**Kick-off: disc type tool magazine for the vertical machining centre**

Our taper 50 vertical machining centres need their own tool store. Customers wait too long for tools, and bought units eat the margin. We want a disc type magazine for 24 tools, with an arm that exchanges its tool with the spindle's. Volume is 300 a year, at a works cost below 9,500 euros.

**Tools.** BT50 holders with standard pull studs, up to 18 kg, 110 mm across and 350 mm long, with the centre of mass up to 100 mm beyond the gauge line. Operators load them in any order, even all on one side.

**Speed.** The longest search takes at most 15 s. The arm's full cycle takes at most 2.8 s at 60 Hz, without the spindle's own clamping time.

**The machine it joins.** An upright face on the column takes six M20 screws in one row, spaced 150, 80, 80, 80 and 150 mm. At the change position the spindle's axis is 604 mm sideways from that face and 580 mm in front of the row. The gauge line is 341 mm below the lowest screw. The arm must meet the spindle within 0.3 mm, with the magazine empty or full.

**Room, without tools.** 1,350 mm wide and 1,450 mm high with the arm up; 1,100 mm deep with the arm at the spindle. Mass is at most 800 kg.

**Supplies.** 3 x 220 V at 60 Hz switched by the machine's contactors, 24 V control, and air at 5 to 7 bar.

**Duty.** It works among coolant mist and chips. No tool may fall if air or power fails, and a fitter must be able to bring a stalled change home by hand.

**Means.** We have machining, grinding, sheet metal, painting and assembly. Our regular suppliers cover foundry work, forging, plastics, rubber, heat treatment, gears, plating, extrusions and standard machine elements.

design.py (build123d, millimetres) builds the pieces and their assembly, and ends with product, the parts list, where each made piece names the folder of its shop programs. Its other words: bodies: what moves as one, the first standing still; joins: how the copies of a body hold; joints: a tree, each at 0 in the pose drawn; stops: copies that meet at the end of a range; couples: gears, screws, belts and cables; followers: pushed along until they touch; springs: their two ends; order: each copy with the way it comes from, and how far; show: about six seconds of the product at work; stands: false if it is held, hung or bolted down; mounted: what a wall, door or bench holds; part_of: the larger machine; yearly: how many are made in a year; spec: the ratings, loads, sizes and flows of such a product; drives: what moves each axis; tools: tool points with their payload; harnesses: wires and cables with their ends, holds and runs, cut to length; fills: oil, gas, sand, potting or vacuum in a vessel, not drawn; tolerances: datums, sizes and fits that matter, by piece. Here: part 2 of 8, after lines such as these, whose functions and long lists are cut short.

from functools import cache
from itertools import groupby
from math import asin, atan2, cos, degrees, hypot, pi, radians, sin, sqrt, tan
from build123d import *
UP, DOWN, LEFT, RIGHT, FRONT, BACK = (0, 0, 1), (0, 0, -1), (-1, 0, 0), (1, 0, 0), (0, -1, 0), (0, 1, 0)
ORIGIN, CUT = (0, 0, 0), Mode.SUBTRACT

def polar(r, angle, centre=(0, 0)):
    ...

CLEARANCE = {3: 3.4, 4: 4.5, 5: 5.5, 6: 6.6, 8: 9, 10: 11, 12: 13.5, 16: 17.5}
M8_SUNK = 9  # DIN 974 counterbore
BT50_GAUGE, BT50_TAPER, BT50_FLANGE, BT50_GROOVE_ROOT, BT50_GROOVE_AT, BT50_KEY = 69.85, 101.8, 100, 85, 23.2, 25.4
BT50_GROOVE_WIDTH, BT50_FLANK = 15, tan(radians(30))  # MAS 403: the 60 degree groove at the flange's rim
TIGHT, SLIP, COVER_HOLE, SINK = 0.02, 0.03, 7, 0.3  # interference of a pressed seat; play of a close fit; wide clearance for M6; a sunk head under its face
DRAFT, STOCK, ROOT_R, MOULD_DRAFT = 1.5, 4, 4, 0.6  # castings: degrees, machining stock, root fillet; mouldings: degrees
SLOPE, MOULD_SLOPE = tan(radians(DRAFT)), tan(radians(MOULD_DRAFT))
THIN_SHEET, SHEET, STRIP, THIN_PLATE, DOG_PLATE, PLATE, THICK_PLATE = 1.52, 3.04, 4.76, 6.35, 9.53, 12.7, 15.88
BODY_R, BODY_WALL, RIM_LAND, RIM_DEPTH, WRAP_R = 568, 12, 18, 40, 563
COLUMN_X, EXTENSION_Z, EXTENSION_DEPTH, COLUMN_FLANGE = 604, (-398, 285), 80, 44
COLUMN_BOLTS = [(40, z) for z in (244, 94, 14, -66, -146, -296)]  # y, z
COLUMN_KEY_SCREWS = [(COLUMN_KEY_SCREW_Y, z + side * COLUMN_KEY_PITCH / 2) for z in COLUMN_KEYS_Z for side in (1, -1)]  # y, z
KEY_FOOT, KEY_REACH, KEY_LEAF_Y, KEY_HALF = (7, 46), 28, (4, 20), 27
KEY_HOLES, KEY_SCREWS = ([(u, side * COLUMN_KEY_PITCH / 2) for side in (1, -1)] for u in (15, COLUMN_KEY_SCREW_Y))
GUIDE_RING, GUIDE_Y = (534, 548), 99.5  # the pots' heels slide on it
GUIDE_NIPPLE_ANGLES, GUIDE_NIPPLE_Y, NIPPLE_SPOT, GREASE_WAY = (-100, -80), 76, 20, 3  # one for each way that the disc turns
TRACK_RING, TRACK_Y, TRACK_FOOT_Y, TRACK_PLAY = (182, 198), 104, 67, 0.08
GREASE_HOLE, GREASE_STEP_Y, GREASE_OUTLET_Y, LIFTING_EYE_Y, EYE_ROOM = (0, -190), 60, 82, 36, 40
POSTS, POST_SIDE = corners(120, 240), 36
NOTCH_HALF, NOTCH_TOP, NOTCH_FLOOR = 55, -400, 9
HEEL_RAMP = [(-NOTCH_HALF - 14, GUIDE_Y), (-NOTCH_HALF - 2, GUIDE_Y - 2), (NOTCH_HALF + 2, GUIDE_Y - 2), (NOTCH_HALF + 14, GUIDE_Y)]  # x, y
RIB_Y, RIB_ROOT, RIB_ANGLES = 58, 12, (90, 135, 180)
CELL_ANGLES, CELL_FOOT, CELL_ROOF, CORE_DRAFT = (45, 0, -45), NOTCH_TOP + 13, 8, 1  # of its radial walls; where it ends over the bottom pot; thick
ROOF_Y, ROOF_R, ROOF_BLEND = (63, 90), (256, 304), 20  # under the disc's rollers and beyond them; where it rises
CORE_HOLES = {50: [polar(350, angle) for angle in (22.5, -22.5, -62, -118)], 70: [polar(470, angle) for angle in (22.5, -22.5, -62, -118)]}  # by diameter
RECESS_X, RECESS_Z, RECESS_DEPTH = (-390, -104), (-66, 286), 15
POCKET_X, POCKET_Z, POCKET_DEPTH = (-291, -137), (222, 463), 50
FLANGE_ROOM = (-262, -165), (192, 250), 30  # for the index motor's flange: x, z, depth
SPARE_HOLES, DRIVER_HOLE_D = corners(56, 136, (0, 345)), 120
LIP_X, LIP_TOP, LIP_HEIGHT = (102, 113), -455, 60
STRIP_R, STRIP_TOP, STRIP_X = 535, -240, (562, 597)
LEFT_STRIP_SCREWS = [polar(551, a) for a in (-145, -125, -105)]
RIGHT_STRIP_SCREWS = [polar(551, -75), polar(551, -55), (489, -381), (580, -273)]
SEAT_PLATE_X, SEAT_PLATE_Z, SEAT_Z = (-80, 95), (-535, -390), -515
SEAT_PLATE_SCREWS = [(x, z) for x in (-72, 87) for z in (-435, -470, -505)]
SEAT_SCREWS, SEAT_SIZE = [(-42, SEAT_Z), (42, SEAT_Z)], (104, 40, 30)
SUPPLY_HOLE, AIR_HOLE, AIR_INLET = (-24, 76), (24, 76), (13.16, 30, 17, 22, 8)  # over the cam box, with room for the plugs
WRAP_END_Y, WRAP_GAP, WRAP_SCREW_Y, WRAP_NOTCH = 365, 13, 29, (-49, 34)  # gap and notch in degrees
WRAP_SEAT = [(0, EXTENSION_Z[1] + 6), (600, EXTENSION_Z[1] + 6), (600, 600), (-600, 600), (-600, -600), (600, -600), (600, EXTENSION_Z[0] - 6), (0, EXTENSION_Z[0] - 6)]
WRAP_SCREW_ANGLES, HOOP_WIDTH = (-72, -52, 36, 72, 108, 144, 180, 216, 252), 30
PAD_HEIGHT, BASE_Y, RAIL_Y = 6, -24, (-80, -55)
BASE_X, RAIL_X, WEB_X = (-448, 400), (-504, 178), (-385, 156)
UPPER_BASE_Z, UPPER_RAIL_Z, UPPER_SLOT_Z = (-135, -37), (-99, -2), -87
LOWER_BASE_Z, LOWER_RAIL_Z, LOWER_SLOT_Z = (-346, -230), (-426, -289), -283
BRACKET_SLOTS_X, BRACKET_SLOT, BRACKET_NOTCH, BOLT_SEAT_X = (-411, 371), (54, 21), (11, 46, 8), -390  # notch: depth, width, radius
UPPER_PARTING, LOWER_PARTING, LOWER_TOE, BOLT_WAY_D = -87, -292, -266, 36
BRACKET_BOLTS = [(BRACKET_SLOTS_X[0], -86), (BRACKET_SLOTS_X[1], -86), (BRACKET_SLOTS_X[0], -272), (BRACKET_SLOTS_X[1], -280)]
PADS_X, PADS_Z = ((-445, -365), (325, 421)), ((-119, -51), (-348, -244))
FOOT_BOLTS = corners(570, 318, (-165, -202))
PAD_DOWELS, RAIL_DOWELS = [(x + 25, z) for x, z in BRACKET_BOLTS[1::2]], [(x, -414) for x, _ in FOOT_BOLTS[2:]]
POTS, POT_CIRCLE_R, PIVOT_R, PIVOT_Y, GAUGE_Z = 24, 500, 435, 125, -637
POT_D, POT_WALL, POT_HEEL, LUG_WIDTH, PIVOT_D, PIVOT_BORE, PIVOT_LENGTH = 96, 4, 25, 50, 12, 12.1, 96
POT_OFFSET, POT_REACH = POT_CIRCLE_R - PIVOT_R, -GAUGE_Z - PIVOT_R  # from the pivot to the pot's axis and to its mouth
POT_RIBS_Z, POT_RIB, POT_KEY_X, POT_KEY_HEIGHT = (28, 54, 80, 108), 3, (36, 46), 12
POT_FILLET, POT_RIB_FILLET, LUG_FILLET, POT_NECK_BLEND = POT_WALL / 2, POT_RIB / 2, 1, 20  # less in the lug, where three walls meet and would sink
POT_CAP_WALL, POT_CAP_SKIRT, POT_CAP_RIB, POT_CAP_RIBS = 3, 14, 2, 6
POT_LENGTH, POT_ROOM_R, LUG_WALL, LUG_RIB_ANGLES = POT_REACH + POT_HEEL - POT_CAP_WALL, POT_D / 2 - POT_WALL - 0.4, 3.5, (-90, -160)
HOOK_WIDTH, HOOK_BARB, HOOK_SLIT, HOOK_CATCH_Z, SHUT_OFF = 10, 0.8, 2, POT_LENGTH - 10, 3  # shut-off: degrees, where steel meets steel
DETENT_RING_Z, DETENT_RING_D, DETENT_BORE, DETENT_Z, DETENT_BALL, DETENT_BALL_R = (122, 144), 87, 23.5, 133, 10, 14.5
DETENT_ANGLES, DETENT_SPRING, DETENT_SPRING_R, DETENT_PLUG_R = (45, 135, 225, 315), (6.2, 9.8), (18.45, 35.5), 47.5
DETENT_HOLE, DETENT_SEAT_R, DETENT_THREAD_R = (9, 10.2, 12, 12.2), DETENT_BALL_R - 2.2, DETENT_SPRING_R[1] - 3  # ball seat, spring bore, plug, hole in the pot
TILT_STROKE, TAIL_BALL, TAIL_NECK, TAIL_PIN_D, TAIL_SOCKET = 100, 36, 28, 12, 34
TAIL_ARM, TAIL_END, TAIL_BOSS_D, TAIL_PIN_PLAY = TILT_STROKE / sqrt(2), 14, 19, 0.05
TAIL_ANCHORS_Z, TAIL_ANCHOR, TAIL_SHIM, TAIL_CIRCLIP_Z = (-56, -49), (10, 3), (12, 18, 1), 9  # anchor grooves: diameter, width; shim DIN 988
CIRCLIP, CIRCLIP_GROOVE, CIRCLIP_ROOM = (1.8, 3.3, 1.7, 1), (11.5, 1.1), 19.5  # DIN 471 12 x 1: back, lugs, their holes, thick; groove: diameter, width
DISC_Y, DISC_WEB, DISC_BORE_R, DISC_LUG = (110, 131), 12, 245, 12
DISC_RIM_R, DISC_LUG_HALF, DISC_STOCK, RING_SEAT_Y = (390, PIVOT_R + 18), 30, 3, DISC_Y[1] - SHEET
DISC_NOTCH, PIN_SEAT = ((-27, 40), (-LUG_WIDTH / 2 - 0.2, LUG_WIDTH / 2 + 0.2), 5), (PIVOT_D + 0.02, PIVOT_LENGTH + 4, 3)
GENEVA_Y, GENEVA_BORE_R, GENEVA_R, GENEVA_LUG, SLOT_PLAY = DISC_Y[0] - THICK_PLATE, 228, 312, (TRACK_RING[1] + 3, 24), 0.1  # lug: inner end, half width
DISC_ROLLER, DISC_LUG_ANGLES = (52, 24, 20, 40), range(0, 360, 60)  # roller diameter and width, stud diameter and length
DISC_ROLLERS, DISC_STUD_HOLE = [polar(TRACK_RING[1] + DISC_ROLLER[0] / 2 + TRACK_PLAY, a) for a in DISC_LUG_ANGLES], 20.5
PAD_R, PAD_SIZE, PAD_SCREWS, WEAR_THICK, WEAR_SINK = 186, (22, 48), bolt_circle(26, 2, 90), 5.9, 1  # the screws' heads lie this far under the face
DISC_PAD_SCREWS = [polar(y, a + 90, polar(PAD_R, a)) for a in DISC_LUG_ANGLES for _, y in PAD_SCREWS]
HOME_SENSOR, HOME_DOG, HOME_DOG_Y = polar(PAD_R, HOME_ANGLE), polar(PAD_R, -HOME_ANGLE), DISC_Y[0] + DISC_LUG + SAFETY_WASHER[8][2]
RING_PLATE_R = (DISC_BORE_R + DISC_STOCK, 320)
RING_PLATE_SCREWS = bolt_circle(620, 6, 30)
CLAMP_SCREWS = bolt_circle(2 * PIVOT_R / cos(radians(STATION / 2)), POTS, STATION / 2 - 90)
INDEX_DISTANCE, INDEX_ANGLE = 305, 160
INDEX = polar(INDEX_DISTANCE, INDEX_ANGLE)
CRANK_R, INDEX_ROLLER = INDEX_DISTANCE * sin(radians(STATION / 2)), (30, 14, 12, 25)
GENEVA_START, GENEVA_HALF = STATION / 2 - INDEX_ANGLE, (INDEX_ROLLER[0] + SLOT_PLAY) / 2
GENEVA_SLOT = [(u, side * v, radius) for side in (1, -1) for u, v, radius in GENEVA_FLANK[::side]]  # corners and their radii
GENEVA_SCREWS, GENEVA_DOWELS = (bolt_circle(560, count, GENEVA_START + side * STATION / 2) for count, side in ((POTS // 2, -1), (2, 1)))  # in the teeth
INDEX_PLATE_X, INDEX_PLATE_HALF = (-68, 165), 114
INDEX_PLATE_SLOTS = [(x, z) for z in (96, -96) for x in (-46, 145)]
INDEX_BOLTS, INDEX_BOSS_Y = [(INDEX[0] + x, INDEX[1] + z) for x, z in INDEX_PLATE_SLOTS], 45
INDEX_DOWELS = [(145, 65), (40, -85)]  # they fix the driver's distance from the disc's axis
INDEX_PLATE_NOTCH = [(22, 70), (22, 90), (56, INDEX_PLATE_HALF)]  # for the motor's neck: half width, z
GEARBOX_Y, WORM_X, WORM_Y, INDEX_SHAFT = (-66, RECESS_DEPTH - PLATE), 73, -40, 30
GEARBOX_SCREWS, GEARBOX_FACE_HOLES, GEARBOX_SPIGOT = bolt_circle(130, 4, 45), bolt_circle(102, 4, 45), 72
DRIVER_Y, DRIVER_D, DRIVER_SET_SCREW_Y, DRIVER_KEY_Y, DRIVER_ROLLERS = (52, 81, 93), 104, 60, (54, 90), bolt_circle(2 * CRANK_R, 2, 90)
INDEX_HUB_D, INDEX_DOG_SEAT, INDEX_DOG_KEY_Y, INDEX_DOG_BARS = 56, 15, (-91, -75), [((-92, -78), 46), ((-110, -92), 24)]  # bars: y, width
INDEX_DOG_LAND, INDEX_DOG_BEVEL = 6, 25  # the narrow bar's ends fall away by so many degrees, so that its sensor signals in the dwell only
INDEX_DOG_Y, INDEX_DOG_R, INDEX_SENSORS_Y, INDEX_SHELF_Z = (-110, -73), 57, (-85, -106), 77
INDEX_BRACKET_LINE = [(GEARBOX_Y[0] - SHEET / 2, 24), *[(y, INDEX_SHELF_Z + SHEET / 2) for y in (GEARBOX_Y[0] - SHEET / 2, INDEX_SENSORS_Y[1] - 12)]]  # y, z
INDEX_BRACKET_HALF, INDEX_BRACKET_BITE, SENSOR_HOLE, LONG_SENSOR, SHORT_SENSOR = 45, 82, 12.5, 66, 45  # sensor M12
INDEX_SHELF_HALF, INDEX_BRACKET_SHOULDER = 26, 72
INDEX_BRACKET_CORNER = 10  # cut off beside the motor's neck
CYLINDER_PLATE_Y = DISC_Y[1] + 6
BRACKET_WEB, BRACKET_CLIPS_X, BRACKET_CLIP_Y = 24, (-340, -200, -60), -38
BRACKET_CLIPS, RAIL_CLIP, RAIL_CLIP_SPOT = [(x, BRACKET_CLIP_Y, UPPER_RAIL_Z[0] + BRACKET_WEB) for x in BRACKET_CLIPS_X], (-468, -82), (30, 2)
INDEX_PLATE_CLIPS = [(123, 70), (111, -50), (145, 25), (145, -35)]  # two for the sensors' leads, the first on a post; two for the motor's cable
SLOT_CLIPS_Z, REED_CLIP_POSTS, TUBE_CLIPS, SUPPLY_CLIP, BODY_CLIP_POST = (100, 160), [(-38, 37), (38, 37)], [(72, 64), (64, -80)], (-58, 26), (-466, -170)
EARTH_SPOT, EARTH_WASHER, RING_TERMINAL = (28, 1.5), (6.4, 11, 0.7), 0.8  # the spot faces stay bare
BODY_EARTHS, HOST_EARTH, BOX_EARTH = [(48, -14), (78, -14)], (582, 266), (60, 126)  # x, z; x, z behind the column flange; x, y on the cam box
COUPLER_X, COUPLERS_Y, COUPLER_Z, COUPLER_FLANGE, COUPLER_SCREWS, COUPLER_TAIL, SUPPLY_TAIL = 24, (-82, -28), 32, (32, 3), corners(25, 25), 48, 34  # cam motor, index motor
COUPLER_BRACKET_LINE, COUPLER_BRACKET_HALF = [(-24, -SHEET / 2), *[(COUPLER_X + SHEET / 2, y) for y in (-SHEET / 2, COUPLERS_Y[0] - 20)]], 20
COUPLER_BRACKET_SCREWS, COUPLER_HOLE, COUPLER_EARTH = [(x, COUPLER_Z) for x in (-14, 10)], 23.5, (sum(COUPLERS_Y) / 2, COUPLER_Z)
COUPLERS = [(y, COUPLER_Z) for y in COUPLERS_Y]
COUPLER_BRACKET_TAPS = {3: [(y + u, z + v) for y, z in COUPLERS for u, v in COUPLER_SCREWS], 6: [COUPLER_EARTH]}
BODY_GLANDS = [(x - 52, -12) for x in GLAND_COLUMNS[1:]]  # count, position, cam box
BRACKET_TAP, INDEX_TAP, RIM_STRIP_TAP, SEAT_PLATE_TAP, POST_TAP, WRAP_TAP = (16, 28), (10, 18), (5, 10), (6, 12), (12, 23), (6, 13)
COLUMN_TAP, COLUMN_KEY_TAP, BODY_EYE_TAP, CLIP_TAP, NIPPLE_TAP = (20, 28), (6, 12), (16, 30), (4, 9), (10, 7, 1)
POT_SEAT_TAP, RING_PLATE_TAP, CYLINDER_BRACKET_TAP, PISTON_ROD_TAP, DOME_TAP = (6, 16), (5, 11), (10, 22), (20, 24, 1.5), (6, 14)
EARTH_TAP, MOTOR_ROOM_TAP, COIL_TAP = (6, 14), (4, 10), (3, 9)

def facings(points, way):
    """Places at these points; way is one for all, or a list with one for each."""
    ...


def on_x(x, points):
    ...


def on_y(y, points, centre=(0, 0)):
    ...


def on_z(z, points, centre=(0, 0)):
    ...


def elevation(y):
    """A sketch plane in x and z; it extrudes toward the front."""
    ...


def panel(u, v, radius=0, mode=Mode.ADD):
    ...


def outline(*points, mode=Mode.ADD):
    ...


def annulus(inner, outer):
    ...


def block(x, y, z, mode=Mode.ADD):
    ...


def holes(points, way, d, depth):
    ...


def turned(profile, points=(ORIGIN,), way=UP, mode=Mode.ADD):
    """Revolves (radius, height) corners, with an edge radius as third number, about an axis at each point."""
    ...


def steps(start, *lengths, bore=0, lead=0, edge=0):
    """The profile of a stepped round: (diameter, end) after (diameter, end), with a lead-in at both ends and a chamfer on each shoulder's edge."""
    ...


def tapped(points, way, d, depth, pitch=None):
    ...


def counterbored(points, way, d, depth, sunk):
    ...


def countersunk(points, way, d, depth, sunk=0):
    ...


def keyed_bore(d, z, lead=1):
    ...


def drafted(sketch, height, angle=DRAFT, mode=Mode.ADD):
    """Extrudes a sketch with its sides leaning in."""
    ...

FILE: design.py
def horseshoe(profile, wrap, length):
    """A section of (radius, height) corners, swept about z so many degrees each way from x, and on along both tangents."""
    with BuildPart(mode=Mode.PRIVATE) as form:
        for side in (1, -1):
            with BuildSketch(Plane.XZ.rotated((0, 0, side * wrap)), mode=Mode.PRIVATE) as section:
                outline(*profile)
            extrude(section.sketch, length, dir=(*polar(1, side * (wrap + 90)), 0))
        revolve(section.sketch, Axis.Z, 2 * wrap)
    return form.part


def bt50_ridge(radii, middle, land):
    """The corners of a ridge that fits a BT50 groove, from the top down."""
    wall, ridge = radii
    foot = land + abs(wall - ridge) * BT50_FLANK
    return [(wall, middle + foot), (ridge, middle + land), (ridge, middle - land), (wall, middle - foot)]


def folded(plane, points, thickness):
    """The section of a sheet bent along this middle line, with an inside radius of one thickness."""
    with BuildSketch(plane, mode=Mode.PRIVATE) as section:
        with BuildLine():
            FilletPolyline(*points, radius=1.5 * thickness)
        trace(line_width=thickness)
    return section.sketch


# ---- Body and brackets

WRAP_HOLES, WRAP_HOLE_WAYS = (on_y(y, [polar(r, angle) for angle in WRAP_SCREW_ANGLES]) for y, r in ((WRAP_SCREW_Y, WRAP_R), (0, -1)))
GUIDE_NIPPLES, GUIDE_OUTLETS, GUIDE_INWARD, GUIDE_OUTWARD = (on_y(y, [polar(r, angle) for angle in GUIDE_NIPPLE_ANGLES])
                                                             for y, r in ((GUIDE_NIPPLE_Y, GUIDE_RING[1]), (GUIDE_Y, sum(GUIDE_RING) / 2), (0, -1), (0, 1)))
TRACK_OUTLET, TRACK_OUTLET_WAY, TRACK_OUTLET_DEPTH = (GREASE_HOLE[0], GREASE_OUTLET_Y, -TRACK_RING[1] - 1), (0, *polar(1, 110)), 10  # drilled over the box
SEAT_BACKING, BRACKET_BOSSES = (SEAT_PLATE_X, (-550, SEAT_PLATE_Z[1]), 8, 12), (on_y(0, BRACKET_BOLTS, (8, 0)), 52, BODY_WALL, 38)


def ring_on_y(radii, y, mode=Mode.ADD):
    turned(steps(y[0], (2 * radii[1], y[1]), bore=2 * radii[0]), way=BACK, mode=mode)


def body_hollows():
    """The index plate's recess and its motor's pockets, with sloped sides."""
    hollows = []
    for x, z, depth, radii, slope in ((RECESS_X, RECESS_Z, RECESS_DEPTH, (62, 54), 8), (POCKET_X, POCKET_Z, POCKET_DEPTH, (3, 10), 14), (*FLANGE_ROOM, (18, 10), 8)):
        with BuildPart(mode=Mode.PRIVATE) as hollow:
            for y, inset, radius in ((0, 0, radii[0]), (depth, slope, radii[1])):
                with BuildSketch(elevation(y)):
                    panel((x[0] + inset, x[1] - inset), (z[0] + inset, z[1] - inset), radius)
            loft(ruled=True)
            fillet(hollow.edges().group_by(Axis.Y)[-1], 8)
        hollows.append(hollow.part)
    return hollows


def cast_pad(x, z, height, radius=0, mode=Mode.ADD, foot=0):
    """A drafted block on the body, toward the back if its height is positive."""
    with BuildSketch(elevation(foot), mode=Mode.PRIVATE) as plan:
        panel(x, z, radius)
    drafted(plan.sketch, -height, mode=mode)


def under_roof(plan, inset, angle):
    """Blocks on this plan, drafted, from its plane to so far under the box's roof, with their top edges rounded."""
    (low, high), (foot, top) = (y - inset for y in ROOF_Y), (r + inset / 4 for r in ROOF_R)
    with BuildPart(mode=Mode.PRIVATE) as form:
        drafted(plan, -GUIDE_Y, angle)
        turned([(0, 0), (0, low), (foot, low, ROOF_BLEND), (top, high, ROOF_BLEND), (BODY_R, high), (BODY_R, 0)], way=BACK, mode=Mode.INTERSECT)
        roofs = form.faces().filter_by(lambda face: face.normal_at().Y > 0.5)
        sides = form.faces().filter_by(lambda face: abs(face.normal_at().Y) < 0.5)
        fillet([edge for edge in roofs.edges() if edge in sides.edges()], ROOT_R)
    return form.part


def body_box():  # between track and guide ring
    with BuildSketch(elevation(0), mode=Mode.PRIVATE) as plan:
        annulus(sum(TRACK_RING) / 2, sum(GUIDE_RING) / 2)
        with Locations(Rot(0, 0, CELL_ANGLES[0])):
            panel((-BODY_R, BODY_R), (-BODY_R, RIB_ROOT / 2), mode=Mode.INTERSECT)
        panel((-NOTCH_HALF, NOTCH_HALF), (-COLUMN_X, CELL_FOOT), RIB_ROOT, CUT)
        fillet(plan.vertices().filter_by(lambda corner: not TRACK_RING[1] < hypot(corner.X, corner.Y) < GUIDE_RING[0]), 2 * ROOT_R)
    return under_roof(plan.sketch, 0, DRAFT)


def backing(x, z, depth, radius, mode=Mode.ADD):
    """The wall behind a hollow or a seat in the body's face."""
    cast_pad((x[0] - 5, x[1] + 5), (z[0] - 5, z[1] + 5), depth + BODY_WALL, radius, mode)


def bolt_bosses(points, d, foot, top, mode=Mode.ADD):
    root = d / 2 + 2 * SLOPE * (top - foot)
    turned([(0, foot - 2), (root + 5, foot - 2), (root + 5, foot), (root, foot, ROOT_R), (d / 2, top, 2), (0, top)], points, BACK, mode)


@cache
def body_cores():  # the box's cells; their prints leave round holes in its roof
    foot, top = ROOF_Y[1] - 2 * CELL_ROOF, CYLINDER_PLATE_Y
    with BuildPart() as cores:
        with BuildSketch(elevation(BODY_WALL), mode=Mode.PRIVATE) as cells:
            annulus(TRACK_RING[1], GUIDE_RING[0])
            for angle in CELL_ANGLES:
                with Locations(Rot(0, 0, angle)):
                    panel((-BODY_R, BODY_R), (-RIB_ROOT / 2, BODY_R if angle == CELL_ANGLES[0] else RIB_ROOT / 2), mode=CUT)
            panel((-NOTCH_HALF - RIB_ROOT, NOTCH_HALF + RIB_ROOT), (-COLUMN_X, CELL_FOOT + RIB_ROOT), mode=CUT)
            fillet(cells.vertices(), ROOF_BLEND)
        add(under_roof(cells.sketch, CELL_ROOF, -CORE_DRAFT))
        backing(*SEAT_BACKING, CUT)
        fillet(cores.faces().group_by(Axis.Y)[0].edges(), ROOT_R)
        bolt_bosses(*BRACKET_BOSSES, CUT)
        for d, places in CORE_HOLES.items():
            turned([(0, foot), (d / 2 + 1, foot), (d / 2 - 3, top), (0, top)], on_y(0, places), BACK)
    return cores.part


@cache
def body_form():  # parts at the flat face
    (guide_in, guide_out), guide_top = GUIDE_RING, GUIDE_Y + STOCK
    track_in, track_out, track_top = TRACK_RING[0], TRACK_RING[1] + STOCK, TRACK_Y + STOCK
    rim_in, flange_x, post = guide_in - SLOPE * guide_top, COLUMN_X + STOCK + 2, POST_SIDE / 2 + SLOPE * CYLINDER_PLATE_Y
    with BuildPart() as body:
        # Column flange, and the dish with rim, guide ring and roller track
        cast_pad((300, flange_x), EXTENSION_Z, EXTENSION_DEPTH)
        holes([ORIGIN], BACK, guide_in + guide_out, EXTENSION_DEPTH)
        turned([(0, 0), (BODY_R, 0), (BODY_R - SLOPE * RIM_DEPTH, RIM_DEPTH), (guide_out + SLOPE * (guide_top - RIM_DEPTH), RIM_DEPTH, ROOT_R),
                (guide_out, guide_top), (guide_in, guide_top), (rim_in, BODY_WALL), (track_out + SLOPE * track_top, BODY_WALL),
                (track_out, track_top), (track_in, track_top), (track_in - SLOPE * track_top, BODY_WALL), (0, BODY_WALL)], way=BACK)
        # Pockets of the column flange, ribs, box, posts and the backs of the hollows
        with BuildSketch(elevation(EXTENSION_DEPTH), mode=Mode.PRIVATE) as pockets:
            panel((300, COLUMN_X - COLUMN_FLANGE), (EXTENSION_Z[0] + 24, EXTENSION_Z[1] - 16))
            panel((0, COLUMN_X), (-180, 180), mode=CUT)
            Circle(guide_out + 3, mode=CUT)
            fillet(pockets.vertices(), 12)
        drafted(pockets.sketch, EXTENSION_DEPTH - BODY_WALL, mode=CUT)
        with BuildSketch(elevation(0), mode=Mode.PRIVATE) as ribs:
            for angle in RIB_ANGLES:
                with Locations(Rot(0, 0, angle)):
                    panel((track_in + 10, guide_in + 6), (-RIB_ROOT / 2, RIB_ROOT / 2))
        drafted(ribs.sketch, -RIB_Y)
        add(body_box())
        for x, z in POSTS:
            cast_pad((x - post, x + post), (z - post, z + post), CYLINDER_PLATE_Y + STOCK, 12)
        for wall in ((RECESS_X, RECESS_Z, RECESS_DEPTH, 58), (POCKET_X, POCKET_Z, POCKET_DEPTH, 18), (*FLANGE_ROOM, 22), SEAT_BACKING):
            backing(*wall)
        cast_pad((-22, 22), (512, WRAP_R + 3), LIFTING_EYE_Y + 20, 8)
        floors = body.faces().filter_by(Plane.XZ).filter_by_position(Axis.Y, BODY_WALL - 0.1, BODY_WALL + 0.1)
        fillet(floors.edges(), ROOT_R)
        bolt_bosses(*BRACKET_BOSSES)
        bolt_bosses(on_y(0, INDEX_BOLTS), 28, RECESS_DEPTH + BODY_WALL, INDEX_BOSS_Y)
        # Face: recess, motor pocket, pads, drip lip
        for hollow in body_hollows():
            add(hollow, mode=CUT)
        with BuildSketch(elevation(0), mode=Mode.PRIVATE) as pads:
            for x in PADS_X:
                for z in PADS_Z:
                    panel(x, z)
            outline(*[polar(STRIP_R - 2, a) for a in (208, 226)], (-BODY_R, -BODY_R), mode=CUT)
        drafted(pads.sketch, PAD_HEIGHT + STOCK)
        with BuildPart(mode=Mode.PRIVATE) as lip:
            with BuildSketch(elevation(0), mode=Mode.PRIVATE) as plan:
                annulus(BODY_R - 12, BODY_R)
                panel(LIP_X, (-552, LIP_TOP))
                panel((NOTCH_HALF, LIP_X[1]), (-BODY_R, 0), mode=Mode.INTERSECT)
            drafted(plan.sketch, LIP_HEIGHT)
            with BuildSketch(Plane.YZ):
                outline((0, LIP_TOP - 1), (0, 0), (-LIP_HEIGHT, 0), (-LIP_HEIGHT, -546))
            extrude(amount=LIP_X[1], mode=CUT)
        add(lip.part)
        # The bottom pot's notch and window, and the driver's opening
        cast_pad((-NOTCH_HALF - SLOPE * guide_top, NOTCH_HALF + SLOPE * guide_top), (-BODY_R - 10, NOTCH_TOP - 10), NOTCH_FLOOR - guide_top, mode=CUT, foot=guide_top)
        with BuildSketch(elevation(0), mode=Mode.PRIVATE) as openings:
            panel((-NOTCH_HALF, NOTCH_HALF), (SEAT_PLATE_Z[0] + 3, NOTCH_TOP))
            with Locations(INDEX):
                Circle(DRIVER_HOLE_D / 2)
        drafted(openings.sketch, -RIM_DEPTH, -DRAFT, CUT)
    return body.part


@cache
def make_body():
    with BuildPart() as body:
        add(body_form())
        add(body_cores(), mode=CUT)
        # Machined faces: column, pads, posts, track, guide ring with the heels' ramps, wrap seat
        block((COLUMN_X, COLUMN_X + 10), (0, EXTENSION_DEPTH), EXTENSION_Z, CUT)
        block((-BODY_R, BODY_R), (-PAD_HEIGHT - STOCK, -PAD_HEIGHT), (PADS_Z[1][0], PADS_Z[0][1]), CUT)
        for radii, y in (((0, TRACK_RING[0]), CYLINDER_PLATE_Y), ((TRACK_RING[0] - 8, 240), TRACK_Y), ((TRACK_RING[1], 240), TRACK_FOOT_Y), ((500, BODY_R), GUIDE_Y)):
            ring_on_y(radii, (y, y + 50), CUT)
        with BuildSketch(Plane.XY.offset(-BODY_R)):
            outline(*HEEL_RAMP)
        extrude(amount=60, mode=CUT)
        with BuildSketch(elevation(RIM_LAND)) as seat:
            outline(*WRAP_SEAT)
            Circle(WRAP_R, mode=CUT)
            fillet(seat.edges().filter_by(GeomType.CIRCLE).vertices(), 10)
        extrude(amount=-EXTENSION_DEPTH, mode=CUT)
        # Holes and threads
        for centres, d in (([SUPPLY_HOLE], 25), ([AIR_HOLE], 13.16), (BODY_GLANDS, 12), (COUPLER_BRACKET_SCREWS + BODY_EARTHS, 6), ([BODY_CLIP_POST], 4)):  # M25 x 1.5, G1/4, M12 x 1.5
            holes(on_y(0, centres), BACK, d, BODY_WALL)
        holes(on_y(0, BODY_EARTHS), BACK, *EARTH_SPOT)
        holes(on_y(EXTENSION_DEPTH, [HOST_EARTH]), FRONT, *EARTH_SPOT)
        tapped(on_y(EXTENSION_DEPTH, [HOST_EARTH]), FRONT, *EARTH_TAP)
        holes(on_y(0, SPARE_HOLES), BACK, 6, BODY_WALL)
        holes(on_y(-PAD_HEIGHT, PAD_DOWELS), BACK, 8, 16)
        turned([*steps(0, (10, 8), (9, GREASE_STEP_Y))[:-1], *steps(GREASE_STEP_Y + 1.5, (4, TRACK_Y))[1:]], on_y(0, [GREASE_HOLE]), BACK, CUT)  # M10 x 1; to the pads' face
        holes([TRACK_OUTLET], TRACK_OUTLET_WAY, GREASE_WAY, TRACK_OUTLET_DEPTH)  # and to the rollers
        holes(GUIDE_NIPPLES, GUIDE_OUTWARD, NIPPLE_SPOT, STOCK)  # grease for the pots' heels
        tapped(GUIDE_NIPPLES, GUIDE_INWARD, *NIPPLE_TAP)
        holes(GUIDE_OUTLETS, FRONT, GREASE_WAY, GUIDE_Y - GUIDE_NIPPLE_Y)
        holes(on_y(RECESS_DEPTH, INDEX_DOWELS, INDEX), BACK, 8, BODY_WALL)
        tapped(on_y(-PAD_HEIGHT, BRACKET_BOLTS), BACK, *BRACKET_TAP)
        tapped(on_y(RECESS_DEPTH, INDEX_BOLTS), BACK, *INDEX_TAP)
        tapped(on_y(0, LEFT_STRIP_SCREWS + RIGHT_STRIP_SCREWS), BACK, *RIM_STRIP_TAP)
        tapped(on_y(0, SEAT_PLATE_SCREWS), BACK, *SEAT_PLATE_TAP)
        tapped(on_y(CYLINDER_PLATE_Y, POSTS), FRONT, *POST_TAP)
        tapped(on_x(COLUMN_X, COLUMN_BOLTS), LEFT, *COLUMN_TAP)  # to the column's bracket
        tapped([(0, LIFTING_EYE_Y, WRAP_R)], DOWN, *BODY_EYE_TAP)  # for an eye bolt DIN 580 M16
        tapped(on_x(COLUMN_X, COLUMN_KEY_SCREWS), LEFT, *COLUMN_KEY_TAP)
        tapped(WRAP_HOLES, WRAP_HOLE_WAYS, *WRAP_TAP)
    return body.part


def cast_bar(x, parting, *sections, roots=()):
    """Sections in y and z, run along x between ends that lean in from the parting; roots: corners to fillet."""
    with BuildPart(mode=Mode.PRIVATE) as bar:
        with BuildSketch(Plane.YZ.offset(x[0])) as section:
            for points in sections:
                outline(*points)
            for corner in roots:
                fillet(section.vertices().sort_by_distance(corner)[0], ROOT_R)
        extrude(amount=x[1] - x[0])
        with BuildSketch(elevation(0)):
            outline(*[(end + side * SLOPE * abs(dz), parting + side * dz) for end, side in zip(x, (1, -1)) for dz in (-200, 0, 200)])
        extrude(amount=100, mode=Mode.INTERSECT)
    add(bar.part)


def bracket_casting(base_z, rail_z, parting, web, gusset):
    """Base, web and rail of a cam box bracket."""
    base, rail = ([(face + side * SLOPE * abs(z - parting), z) for face, side in zip(y, (1, -1)) for z in (span[0], parting, span[1])[::side]]
                  for y, span in (((BASE_Y - STOCK, STOCK + 1 - PAD_HEIGHT), base_z), ((RAIL_Y[0] - STOCK - 2, RAIL_Y[1]), rail_z)))
    with BuildPart() as casting:
        cast_bar(BASE_X, parting, base)
        cast_bar(RAIL_X, parting, rail)
        cast_bar((WEB_X[0], WEB_X[1] + 10), parting, base, rail, web, roots=[corner for corner in web if corner[1] not in rail_z or corner[0] == BASE_Y])
        cast_bar((WEB_X[1], RAIL_X[1]), parting, gusset)
    return casting.part


def machine_bracket(base_z, rail_z, slot_z, foot_bolts):
    depth, width, radius = BRACKET_NOTCH
    block(BASE_X, (-PAD_HEIGHT, 0), base_z, CUT)
    block(RAIL_X, (RAIL_Y[0] - 10, RAIL_Y[0]), rail_z, CUT)
    for x in ((BASE_X[0], BOLT_SEAT_X), (RAIL_X[1], BASE_X[1])):
        block(x, (BASE_Y - 10, BASE_Y), base_z, CUT)
    with BuildSketch(elevation(-PAD_HEIGHT), mode=Mode.PRIVATE) as slots:
        panel((BASE_X[1] - depth, BASE_X[1] + depth), (slot_z - width / 2, slot_z + width / 2), radius)
        with Locations(*[(x, slot_z) for x in BRACKET_SLOTS_X]):
            SlotOverall(*BRACKET_SLOT, rotation=90)
    extrude(slots.sketch, -PAD_HEIGHT - BASE_Y, mode=CUT)
    holes(on_y(RAIL_Y[0], foot_bolts), BACK, 16, RAIL_Y[1] - RAIL_Y[0])


@cache
def upper_bracket_casting():
    (edge, _), (front, back), (low, high) = UPPER_RAIL_Z, RAIL_Y, UPPER_BASE_Z
    return bracket_casting(UPPER_BASE_Z, UPPER_RAIL_Z, UPPER_PARTING, [(back - 2, edge), (BASE_Y, edge), (BASE_Y, edge + BRACKET_WEB), (back - 2, edge + BRACKET_WEB)],
                           [(front + 8, edge), (BASE_Y, low + 2), (BASE_Y, high), (back - 5, high)])


@cache
def make_upper_bracket():
    with BuildPart() as bracket:
        add(upper_bracket_casting())
        machine_bracket(UPPER_BASE_Z, UPPER_RAIL_Z, UPPER_SLOT_Z, FOOT_BOLTS[:2])
        holes(on_y(RAIL_Y[0], BRACKET_BOLTS[:1]), BACK, BOLT_WAY_D, RAIL_Y[1] - RAIL_Y[0])
        tapped(BRACKET_CLIPS, DOWN, *CLIP_TAP)
        holes(on_y(RAIL_Y[1], [RAIL_CLIP]), FRONT, *RAIL_CLIP_SPOT)
        tapped(on_y(RAIL_Y[1] - RAIL_CLIP_SPOT[1], [RAIL_CLIP]), FRONT, *CLIP_TAP)
    return bracket.part


@cache
def lower_bracket_casting():
    (_, edge), (front, back), (low, _) = LOWER_RAIL_Z, RAIL_Y, LOWER_BASE_Z
    return bracket_casting(LOWER_BASE_Z, LOWER_RAIL_Z, LOWER_PARTING, [(back - 2, edge), (BASE_Y, LOWER_TOE), (BASE_Y, LOWER_TOE - 30), (back - 2, edge - 30)],
                           [(front + 8, edge), (BASE_Y, LOWER_TOE + 2), (BASE_Y, low), (back - 5, low)])


@cache
def make_lower_bracket():
    with BuildPart() as bracket:
        add(lower_bracket_casting())
        machine_bracket(LOWER_BASE_Z, LOWER_RAIL_Z, LOWER_SLOT_Z, FOOT_BOLTS[2:])
        block(BASE_X, (BASE_Y - 10, BASE_Y), (LOWER_TOE + 2, LOWER_BASE_Z[1]), CUT)
        holes(on_y(RAIL_Y[0], RAIL_DOWELS), BACK, 8, RAIL_Y[1] - RAIL_Y[0])
    return bracket.part


@cache
def make_positioning_key():
    with BuildPart() as key:
        with BuildSketch(elevation(KEY_LEAF_Y[1])) as leaf:
            panel((0, KEY_REACH), (-KEY_HALF, KEY_HALF))
            fillet(leaf.vertices().group_by(Axis.X)[-1], 6)
        extrude(amount=KEY_LEAF_Y[1] - KEY_LEAF_Y[0])
        block((0, KEY_FOOT[0]), (0, KEY_FOOT[1]), (-KEY_HALF, KEY_HALF))
        holes(on_y(0, KEY_HOLES), BACK, CLEARANCE[8], KEY_LEAF_Y[1])
        countersunk(on_x(KEY_FOOT[0], KEY_SCREWS), LEFT, 6, KEY_FOOT[0])
    return key.part


@cache
def make_coupler_bracket():  # takes two flanged M23 couplers
    with BuildPart() as angle:
        extrude(folded(Plane.XY.offset(COUPLER_Z), COUPLER_BRACKET_LINE, SHEET), COUPLER_BRACKET_HALF, both=True)
        holes(on_y(0, COUPLER_BRACKET_SCREWS), FRONT, CLEARANCE[6], SHEET)
        holes(on_x(COUPLER_X, COUPLERS), RIGHT, COUPLER_HOLE, SHEET)
        for d, points in COUPLER_BRACKET_TAPS.items():
            holes(on_x(COUPLER_X, points), RIGHT, d, SHEET)
    return angle.part


@cache
def make_left_rim_strip():
    with BuildPart() as strip:
        with BuildSketch(elevation(0)):
            annulus(STRIP_R, BODY_R)
            panel((-BODY_R, SEAT_PLATE_X[0] - 1), (-BODY_R, STRIP_TOP), mode=Mode.INTERSECT)
        extrude(amount=STRIP)
        countersunk(on_y(-STRIP, LEFT_STRIP_SCREWS), BACK, 5, STRIP)
    return strip.part

@cache
def make_right_rim_strip():
    with BuildPart() as strip:
        with BuildSketch(elevation(0)):
            Circle(BODY_R)
            panel((0, STRIP_X[1]), (EXTENSION_Z[0], 0))
            Circle(STRIP_R, mode=CUT)
            panel((0, STRIP_X[0]), (EXTENSION_Z[0] + BODY_R - STRIP_R, 0), mode=CUT)
            panel((LIP_X[1] + 1, COLUMN_X), (-BODY_R, STRIP_TOP), mode=Mode.INTERSECT)
        extrude(amount=STRIP)
        countersunk(on_y(-STRIP, RIGHT_STRIP_SCREWS), BACK, 5, STRIP)
    return strip.part


@cache
def make_seat_plate():
    with BuildPart() as plate:
        with BuildSketch(elevation(0)):
            panel(SEAT_PLATE_X, SEAT_PLATE_Z, 2)
        extrude(amount=THIN_PLATE)
        holes(on_y(0, SEAT_PLATE_SCREWS + SEAT_SCREWS), FRONT, CLEARANCE[6], THIN_PLATE)
    return plate.part


@cache
def make_pot_seat():
    width, depth, height = SEAT_SIZE
    with BuildPart() as seat:
        with BuildSketch(Plane.XY.offset(SEAT_Z)) as plan:
            panel((-width / 2, width / 2), (0, depth))
            with Locations((0, PIVOT_Y - POT_OFFSET)):
                Circle(POT_D / 2 + 0.05, mode=CUT)
            fillet(plan.vertices(), 2)
        extrude(amount=height / 2, both=True)
        tapped(on_y(0, SEAT_SCREWS), BACK, *POT_SEAT_TAP)
    return seat.part


# ---- Disc and pots

@cache
def disc_casting():  # its z is the magazine's y; it parts at the web's plain side
    (rim, tip), web, shoulder = DISC_RIM_R, DISC_Y[0] + DISC_WEB, RING_PLATE_R[1]
    parting, high = DISC_Y[0] - DISC_STOCK, DISC_Y[1] + DISC_STOCK
    with BuildPart() as disc:
        turned([(DISC_BORE_R, parting), (tip + DISC_STOCK + 1, parting), (tip + DISC_STOCK, high), (rim, high), (rim - 4, web, ROOT_R), (shoulder + 3, web, ROOT_R),
                (shoulder, RING_SEAT_Y + DISC_STOCK), (DISC_BORE_R + 1, RING_SEAT_Y + DISC_STOCK)])
        with BuildSketch(Plane.XY.offset(parting), mode=Mode.PRIVATE) as lugs:
            with PolarLocations(0, len(DISC_LUG_ANGLES)):
                panel((PAD_R - 14, DISC_BORE_R + 20), (-DISC_LUG_HALF, DISC_LUG_HALF), 10)
        drafted(lugs.sketch, DISC_LUG + 2 * DISC_STOCK)
        fillet(disc.edges().filter_by(GeomType.HYPERBOLA), ROOT_R)  # where the lugs' sides meet the bore
    return disc.part


@cache
def make_tool_disc():
    (back, face), (rim, outside), bore = DISC_Y, DISC_RIM_R, DISC_BORE_R + DISC_STOCK
    with BuildPart() as disc:
        add(disc_casting())
        turned([(0, back), (outside, back), (outside, face), (rim - 20, face), (rim - 20, RING_SEAT_Y), (bore, RING_SEAT_Y), (bore, back + DISC_LUG),
                (0, back + DISC_LUG)], mode=Mode.INTERSECT)
        with BuildSketch(Plane.XY.offset(back)):
            with PolarLocations(PIVOT_R, POTS):
                panel(*DISC_NOTCH)
        extrude(amount=face - back, mode=CUT)
        with BuildSketch(Plane.XY.offset(face)):
            with PolarLocations(PIVOT_R, POTS):
                RectangleRounded(*PIN_SEAT)
        extrude(amount=-PIVOT_D, mode=CUT)
        holes(on_z(back, [*CLAMP_SCREWS, *GENEVA_SCREWS, *GENEVA_DOWELS, HOME_DOG]), UP, 8, face - back)
        holes(on_z(back, DISC_ROLLERS), UP, DISC_STUD_HOLE, DISC_LUG)
        holes(on_z(back, DISC_PAD_SCREWS), UP, 6, DISC_LUG)
        tapped(on_z(RING_SEAT_Y, RING_PLATE_SCREWS), DOWN, *RING_PLATE_TAP)
    return disc.part


@cache
def make_geneva_ring():  # hard steel for the driver's rollers; the disc's rollers stand in its reamed lugs
    lug, half = GENEVA_LUG
    with BuildPart() as ring:
        with BuildSketch(mode=Mode.PRIVATE) as slot:
            outline(*[corner[:2] for corner in GENEVA_SLOT])
            for u, v, radius in GENEVA_SLOT:
                if radius:
                    fillet(slot.vertices().sort_by_distance((u, v, 0))[0], radius)
        with BuildSketch(mode=Mode.PRIVATE) as opening:
            Circle(GENEVA_BORE_R)
            with PolarLocations(0, len(DISC_LUG_ANGLES)):
                panel((lug, GENEVA_R), (-half, half), mode=CUT)
            fillet(opening.vertices(), 10)
        with BuildSketch(Plane.XY.offset(GENEVA_Y)):
            Circle(GENEVA_R)
            add(opening.sketch, mode=CUT)
            with PolarLocations(INDEX_DISTANCE, POTS, GENEVA_START):
                add(slot.sketch, mode=CUT)
        extrude(amount=THICK_PLATE)
        holes(on_z(GENEVA_Y, DISC_ROLLERS), UP, DISC_ROLLER[2], THICK_PLATE)
        holes(on_z(GENEVA_Y, GENEVA_DOWELS), UP, 8, THICK_PLATE)
        counterbored(on_z(GENEVA_Y, GENEVA_SCREWS), UP, 8, THICK_PLATE, M8_SUNK)
    return ring.part


@cache
def make_ring_plate():
    with BuildPart() as plate:
        with BuildSketch():
            annulus(*RING_PLATE_R)
        extrude(amount=SHEET)
        holes(on_z(0, RING_PLATE_SCREWS), UP, CLEARANCE[5], SHEET)
    return plate.part


@cache
def make_wear_pad():
    with BuildPart() as pad:
        with BuildSketch():
            RectangleRounded(*PAD_SIZE, 3)
        extrude(amount=-WEAR_THICK)
        countersunk(on_z(-WEAR_THICK, PAD_SCREWS), UP, 6, WEAR_THICK, WEAR_SINK)
    return pad.part


def on_tail(distance):
    """A point of the pot's tail, this far from the roller's centre toward the pivot."""
    y, z = polar(TAIL_ARM - distance, -45, (POT_OFFSET, POT_REACH))
    return 0, y, z


TAIL_WAY = (0, sqrt(0.5), -sqrt(0.5))


def pot_rib(plane, middle, thick):
    """A rib across the pot that thins from the parting at x = 0 toward both sides."""
    r = POT_D / 2 + 1
    with BuildSketch(plane, mode=Mode.PRIVATE) as section:
        outline(*[(side * x, middle + side * (thick / 2 - MOULD_SLOPE * abs(x))) for side in (1, -1) for x in (-r, 0, r)])
    return section.sketch


def pot_socket():
    """The room for a BT50 taper, 7:24, and its pull stud's collar, as (radius, height)."""
    small = BT50_GAUGE / 2 - BT50_TAPER * 7 / 48
    return [(BT50_GAUGE / 2, 0), (small, BT50_TAPER), (small - 0.3, DETENT_RING_Z[0])]


def pot_room(z):
    """The radius inside the pot's sleeve at this height."""
    return POT_ROOM_R + MOULD_SLOPE * (z - DETENT_RING_Z[0])


def off_axis(place):
    return hypot(place.X, place.Y)


def round_corners(rooms, radius, inside):
    """The rooms, with those of their edges rounded whose middle lies inside."""
    with BuildPart(mode=Mode.PRIVATE) as rounded:
        add(rooms)
        fillet(rounded.edges().filter_by(lambda edge: inside(edge @ 0.5)), radius)
    return rounded.part


def pot_bays():
    """The hollows between the socket's ribs, over a quarter of its round."""
    beyond, ceiling = POT_D / 2 + 0.5, DETENT_RING_Z[0] - POT_WALL
    mouth, small, _ = (radius + POT_WALL for radius, _ in pot_socket())
    with BuildPart(mode=Mode.PRIVATE) as bays:
        turned([(beyond, POT_WALL - 0.5), (mouth - 0.6, POT_WALL), (small, BT50_TAPER, POT_NECK_BLEND), (small, ceiling - 0.3), (beyond, ceiling + 0.7)])
        block((POT_RIB / 2, POT_D), (0, POT_D), (0, POT_LENGTH), Mode.INTERSECT)
        extrude(pot_rib(Plane.XY, 0, POT_RIB + 0.5), POT_LENGTH, mode=CUT)
        for z in POT_RIBS_Z:
            extrude(pot_rib(Plane.XZ, z, POT_RIB), POT_D, both=True, mode=CUT)
    return round_corners(bays.part, POT_RIB_FILLET, lambda place: off_axis(place) < POT_D / 2)


@cache
def pot_moulding():  # mouth on z = 0; the mould parts at x = 0, with a core from each end
    r, floor = POT_D / 2, DETENT_RING_Z[0]
    _, nose_y, nose_z = on_tail(TAIL_NECK)
    boss, stop = PIVOT_D / 2 + LUG_WALL, POT_REACH - (DISC_Y[1] - PIVOT_Y) - 0.1
    lug = [(34, POT_REACH + 20), (POT_OFFSET + 4.5, POT_REACH + 8.5), (POT_OFFSET + 20, stop), (nose_y + 9, stop), (nose_y + 9, nose_z + 9),
           (nose_y - 9, nose_z - 9), (34, nose_z - 28)]
    with BuildPart() as pot:
        # Ribbed socket and the sleeve for the detent ring
        turned([(0, 0), (r, 0), (r, 2), (r - 0.25, 3), (r - 0.25, floor - 3), (r, floor - 2), (r, POT_LENGTH), (0, POT_LENGTH)])
        bays = pot_bays()
        with PolarLocations(0, 2):
            add([bays, mirror(bays, Plane.YZ, mode=Mode.PRIVATE)], mode=CUT)
        # Lug with the pivot's boss, ribs that fan out from it, the stop that rests on the disc, and a boss moulded round the tail pin
        with BuildPart(mode=Mode.PRIVATE) as half_lug:
            with BuildSketch(Plane.YZ, mode=Mode.PRIVATE) as side:
                outline(*lug)
            drafted(side.sketch, LUG_WIDTH / 2, MOULD_DRAFT)
        add([half_lug.part, mirror(half_lug.part, Plane.YZ, mode=Mode.PRIVATE)])
        fillet(pot.edges(Select.NEW).filter_by(lambda edge: abs(off_axis(edge @ 0.5) - r) < 0.01), POT_FILLET)
        with BuildPart(mode=Mode.PRIVATE) as pockets:
            with BuildSketch(Plane.YZ.offset(LUG_WIDTH / 2 + 0.5), mode=Mode.PRIVATE) as mouths:
                outline(*lug)
                offset(amount=-LUG_WALL, kind=Kind.INTERSECTION)
                with Locations((POT_OFFSET, POT_REACH)):
                    Circle(boss - 0.3, mode=CUT)
                    with Locations(*[Rot(Z=angle) for angle in LUG_RIB_ANGLES]):
                        panel((0, POT_D), (-POT_RIB / 2, POT_RIB / 2), mode=CUT)
            drafted(mouths.sketch, (LUG_WALL - LUG_WIDTH) / 2 - 0.5, MOULD_DRAFT)
            holes([ORIGIN], UP, POT_D + 0.2, POT_LENGTH)
        rooms = round_corners(pockets.part, LUG_FILLET, lambda place: place.X < LUG_WIDTH / 2)
        add([rooms, mirror(rooms, Plane.YZ, mode=Mode.PRIVATE)], mode=CUT)
        turned(steps(PIVOT_D / 2, (TAIL_BOSS_D, TAIL_ARM - TAIL_NECK - 0.5), lead=LUG_WALL), [on_tail(TAIL_ARM)], TAIL_WAY)
        with facings([on_tail(0)], TAIL_WAY):
            add(make_tail_pin(), mode=CUT)
        cored = PIVOT_D / 2 - 0.1
        turned([(0, 0), (cored - MOULD_SLOPE * LUG_WIDTH / 2, 0), (cored, LUG_WIDTH / 2), (0, LUG_WIDTH / 2)], [on_tail(TAIL_ARM)] * 2, [RIGHT, LEFT], CUT)
        # Socket, the ring's room, and two windows for the cap's hooks
        turned([(0, 0), *pot_socket(), (POT_ROOM_R, floor, POT_FILLET), (pot_room(POT_LENGTH), POT_LENGTH), (0, POT_LENGTH)], mode=CUT)
        for side in (1, -1):
            with BuildSketch(Plane.YZ.offset(side * (POT_ROOM_R - 1)), mode=Mode.PRIVATE) as window:
                panel((-HOOK_WIDTH / 2 - 0.3, HOOK_WIDTH / 2 + 0.3), (POT_LENGTH - POT_CAP_SKIRT - 1, HOOK_CATCH_Z + 0.3), 0.5)
            drafted(window.sketch, side * 2 * POT_WALL, -MOULD_DRAFT, CUT)
        # Two cored keys for the BT50 drive slots
        for inset, foot, height, mode in ((0, 0, -POT_KEY_HEIGHT, Mode.ADD), (POT_RIB, -POT_KEY_HEIGHT, POT_KEY_HEIGHT, CUT)):
            with BuildSketch(Plane.XY.offset(foot), mode=Mode.PRIVATE) as keys:
                with PolarLocations(0, 2):
                    panel((POT_KEY_X[0] + inset, POT_KEY_X[1] - inset), (inset - BT50_KEY / 2, BT50_KEY / 2 - inset), 1)
            drafted(keys.sketch, height, MOULD_DRAFT, mode)
    return pot.part


@cache
def make_tool_pot():
    with BuildPart() as pot:
        add(pot_moulding())
        for angle in DETENT_ANGLES:
            holes([(0, 0, DETENT_Z)], (*polar(1, angle), 0), DETENT_HOLE[3], POT_D)
        holes([(-LUG_WIDTH / 2, POT_OFFSET, POT_REACH)], RIGHT, PIVOT_BORE, LUG_WIDTH)
    return pot.part


def hook_notches(mode):
    """The ways through the cap's lid by which the mould forms the hooks' catches."""
    with BuildSketch(Plane.XY.offset(HOOK_CATCH_Z), mode=Mode.PRIVATE) as notches:
        with PolarLocations(0, 2):
            panel((pot_room(HOOK_CATCH_Z) - 0.3, POT_D / 2 + 2), (-HOOK_WIDTH / 2 - 0.5, HOOK_WIDTH / 2 + 0.5))
    drafted(notches.sketch, POT_LENGTH + POT_CAP_WALL - HOOK_CATCH_Z, -SHUT_OFF, mode)


@cache
def make_pot_cap():  # holds the pot's sleeve round under the tool's weight, and slides on the greased guide ring
    r, top, tip = POT_D / 2, POT_LENGTH + POT_CAP_WALL, POT_LENGTH - POT_CAP_SKIRT
    inside, barb = pot_room(POT_LENGTH) - POT_CAP_WALL + 0.5, pot_room(HOOK_CATCH_Z) - 0.3 + HOOK_BARB
    with BuildPart() as cap:
        turned([(0, top), (r - 1.5, top), (r, top - 1), (r, POT_LENGTH), (pot_room(POT_LENGTH), POT_LENGTH), (pot_room(tip + 1.5), tip + 1.5), (pot_room(tip) - 0.6, tip),
                (inside + 0.25, tip), (inside, POT_LENGTH, 1), (0, POT_LENGTH)])
        with BuildSketch(Plane.XY.offset(POT_LENGTH), mode=Mode.PRIVATE) as ribs:
            annulus(8, 8 + POT_CAP_RIB)
            with PolarLocations(0, POT_CAP_RIBS, 90):
                panel((9, inside + 1), (-POT_CAP_RIB / 2, POT_CAP_RIB / 2))
        drafted(ribs.sketch, 4 - POT_CAP_SKIRT, MOULD_DRAFT)
        # Two hooks, slit free of the skirt
        with BuildSketch(Plane.XY.offset(POT_LENGTH), mode=Mode.PRIVATE) as gaps:
            with PolarLocations(0, 2):
                panel((inside - 4, r), (-HOOK_WIDTH / 2 - HOOK_SLIT, HOOK_WIDTH / 2 + HOOK_SLIT))
        drafted(gaps.sketch, -POT_CAP_SKIRT, -MOULD_DRAFT, CUT)
        with BuildPart(mode=Mode.PRIVATE) as hook:
            with BuildSketch(Plane.XZ):
                outline((barb - 3.8, POT_LENGTH), (barb, POT_LENGTH), (barb, HOOK_CATCH_Z - 1), (barb - 1.4, tip), (barb - 2.6, tip))
            extrude(amount=HOOK_WIDTH / 2, both=True)
            draft(hook.faces().filter_by(Axis.Y), Plane((0, 0, POT_LENGTH), z_dir=DOWN), MOULD_DRAFT)
        with PolarLocations(0, 2):
            add(hook.part)
        hook_notches(CUT)
    return cap.part


@cache
def make_detent_ring():  # four balls close behind a BT50 pull stud's knob, and hold it with 530 N
    seat, bore, plug, _ = DETENT_HOLE
    with BuildPart() as ring:
        turned(steps(DETENT_RING_Z[0], (DETENT_RING_D - 0.1, DETENT_RING_Z[1]), bore=DETENT_BORE, lead=POT_FILLET))
        turned([(0, 0), (DETENT_BORE / 2 + 1.5, 0), (DETENT_BORE / 2, 2.5), (0, 2.5)], [(0, 0, DETENT_RING_Z[0])], mode=CUT)
        for angle in DETENT_ANGLES:
            turned([(0, 0), (seat / 2, 0), (seat / 2, DETENT_SEAT_R), *steps(DETENT_SEAT_R + 0.3 * (bore - seat), (bore, DETENT_THREAD_R), (plug, DETENT_RING_D / 2))[1:]],
                   [(0, 0, DETENT_Z)], (*polar(1, angle), 0), CUT)
    return ring.part


@cache
def make_pivot_pin():
    with BuildPart() as pin:
        turned(steps(-PIVOT_LENGTH / 2, (PIVOT_D, PIVOT_LENGTH / 2), lead=1))
    return pin.part


@cache
def make_tail_pin():  # about the roller's centre; two grooves anchor it in the pot's moulding
    with BuildPart() as pin:
        turned(steps(-TAIL_NECK - TAIL_SOCKET, (TAIL_PIN_D - TAIL_PIN_PLAY, TAIL_END - 1), lead=0.8))
        for z, (d, width) in [(TAIL_CIRCLIP_Z, CIRCLIP_GROOVE), *[(z, TAIL_ANCHOR) for z in TAIL_ANCHORS_Z]]:
            turned(steps(z, (TAIL_PIN_D, z + width), bore=d), mode=CUT)
    return pin.part


@cache
def make_tail_roller():
    bore = TAIL_PIN_D / 2
    with BuildPart() as roller:
        with BuildSketch(Plane.XZ):
            Circle(TAIL_BALL / 2)
            panel((0, bore + 2), (0.2 - TAIL_NECK, 0))
            panel((bore, TAIL_BALL), (-TAIL_NECK, TAIL_END), mode=Mode.INTERSECT)
            panel((0, CIRCLIP_ROOM / 2), (TAIL_CIRCLIP_Z - TAIL_SHIM[2] - 0.1, TAIL_BALL), 0.6, CUT)
            fillet(vertices().sort_by_distance((bore + 2, -TAIL_END, 0))[0], 3)
        revolve(axis=Axis.Z)
    return roller.part


# ---- Index drive, about the driver's axis

@cache
def make_index_plate():
    with BuildPart() as plate:
        with BuildSketch(elevation(RECESS_DEPTH)) as blank:
            panel(INDEX_PLATE_X, (-INDEX_PLATE_HALF, INDEX_PLATE_HALF))
            chamfer(blank.vertices(), 6)
            Circle(GEARBOX_SPIGOT / 2, mode=CUT)
            outline(*[(WORM_X + side * half, z) for side in (1, -1) for half, z in INDEX_PLATE_NOTCH[::side]], mode=CUT)
            with Locations(*INDEX_PLATE_SLOTS):
                SlotOverall(22, CLEARANCE[10], rotation=90, mode=CUT)
        extrude(amount=PLATE)
        countersunk(on_y(RECESS_DEPTH, GEARBOX_SCREWS), FRONT, 8, PLATE, SINK)
        holes(on_y(RECESS_DEPTH, INDEX_DOWELS), FRONT, 8, PLATE)
        holes(on_y(RECESS_DEPTH, INDEX_PLATE_CLIPS), FRONT, CLIP_TAP[0], PLATE)
    return plate.part


@cache
def make_disc_driver():
    with BuildPart() as driver:
        turned(steps(DRIVER_Y[0], (INDEX_HUB_D, DRIVER_Y[1]), (DRIVER_D, DRIVER_Y[2]), lead=1))
        keyed_bore(INDEX_SHAFT, DRIVER_Y[::2])
        holes(on_z(DRIVER_Y[1], DRIVER_ROLLERS), UP, INDEX_ROLLER[2], DRIVER_Y[2] - DRIVER_Y[1])
        holes([(0, 0, DRIVER_SET_SCREW_Y)], RIGHT, 8, INDEX_HUB_D)
    return driver.part


@cache
def make_index_dog():  # a wide bar for the count sensor, a narrow one for the position sensor
    front, back = INDEX_DOG_Y
    with BuildPart() as dog:
        turned(steps(front, (INDEX_HUB_D, back)))
        for y, width in INDEX_DOG_BARS:
            with BuildSketch(Plane.XY.offset(y[0])) as bar:
                Circle(INDEX_DOG_R)
                Rectangle(width, 3 * INDEX_DOG_R, rotation=INDEX_ANGLE - 180, mode=Mode.INTERSECT)
                Circle(INDEX_HUB_D / 2)
                fillet(bar.edges().filter_by(GeomType.LINE).vertices().sort_by_distance((0, 0, y[0]))[:4], 9)
            extrude(amount=y[1] - y[0])
        with BuildSketch(Plane.XY.offset(front)):
            with PolarLocations(INDEX_DOG_R, 2, INDEX_ANGLE - 90):
                for side in (1, -1):
                    edge = (0, side * INDEX_DOG_LAND / 2)
                    foot = polar(width / 2, side * (90 + INDEX_DOG_BEVEL), edge)
                    outline(edge, foot, (0, foot[1]))
        extrude(amount=y[1] - y[0], mode=CUT)
        keyed_bore(INDEX_DOG_SEAT, INDEX_DOG_Y, lead=0)
    return dog.part


def index_bracket_foot():
    half, foot, top, corner = INDEX_BRACKET_HALF, INDEX_BRACKET_LINE[0][1], INDEX_BRACKET_SHOULDER, INDEX_BRACKET_CORNER
    return [(-half, foot), (half, foot), (half, top - corner), (half - corner, top), (-half, top)]
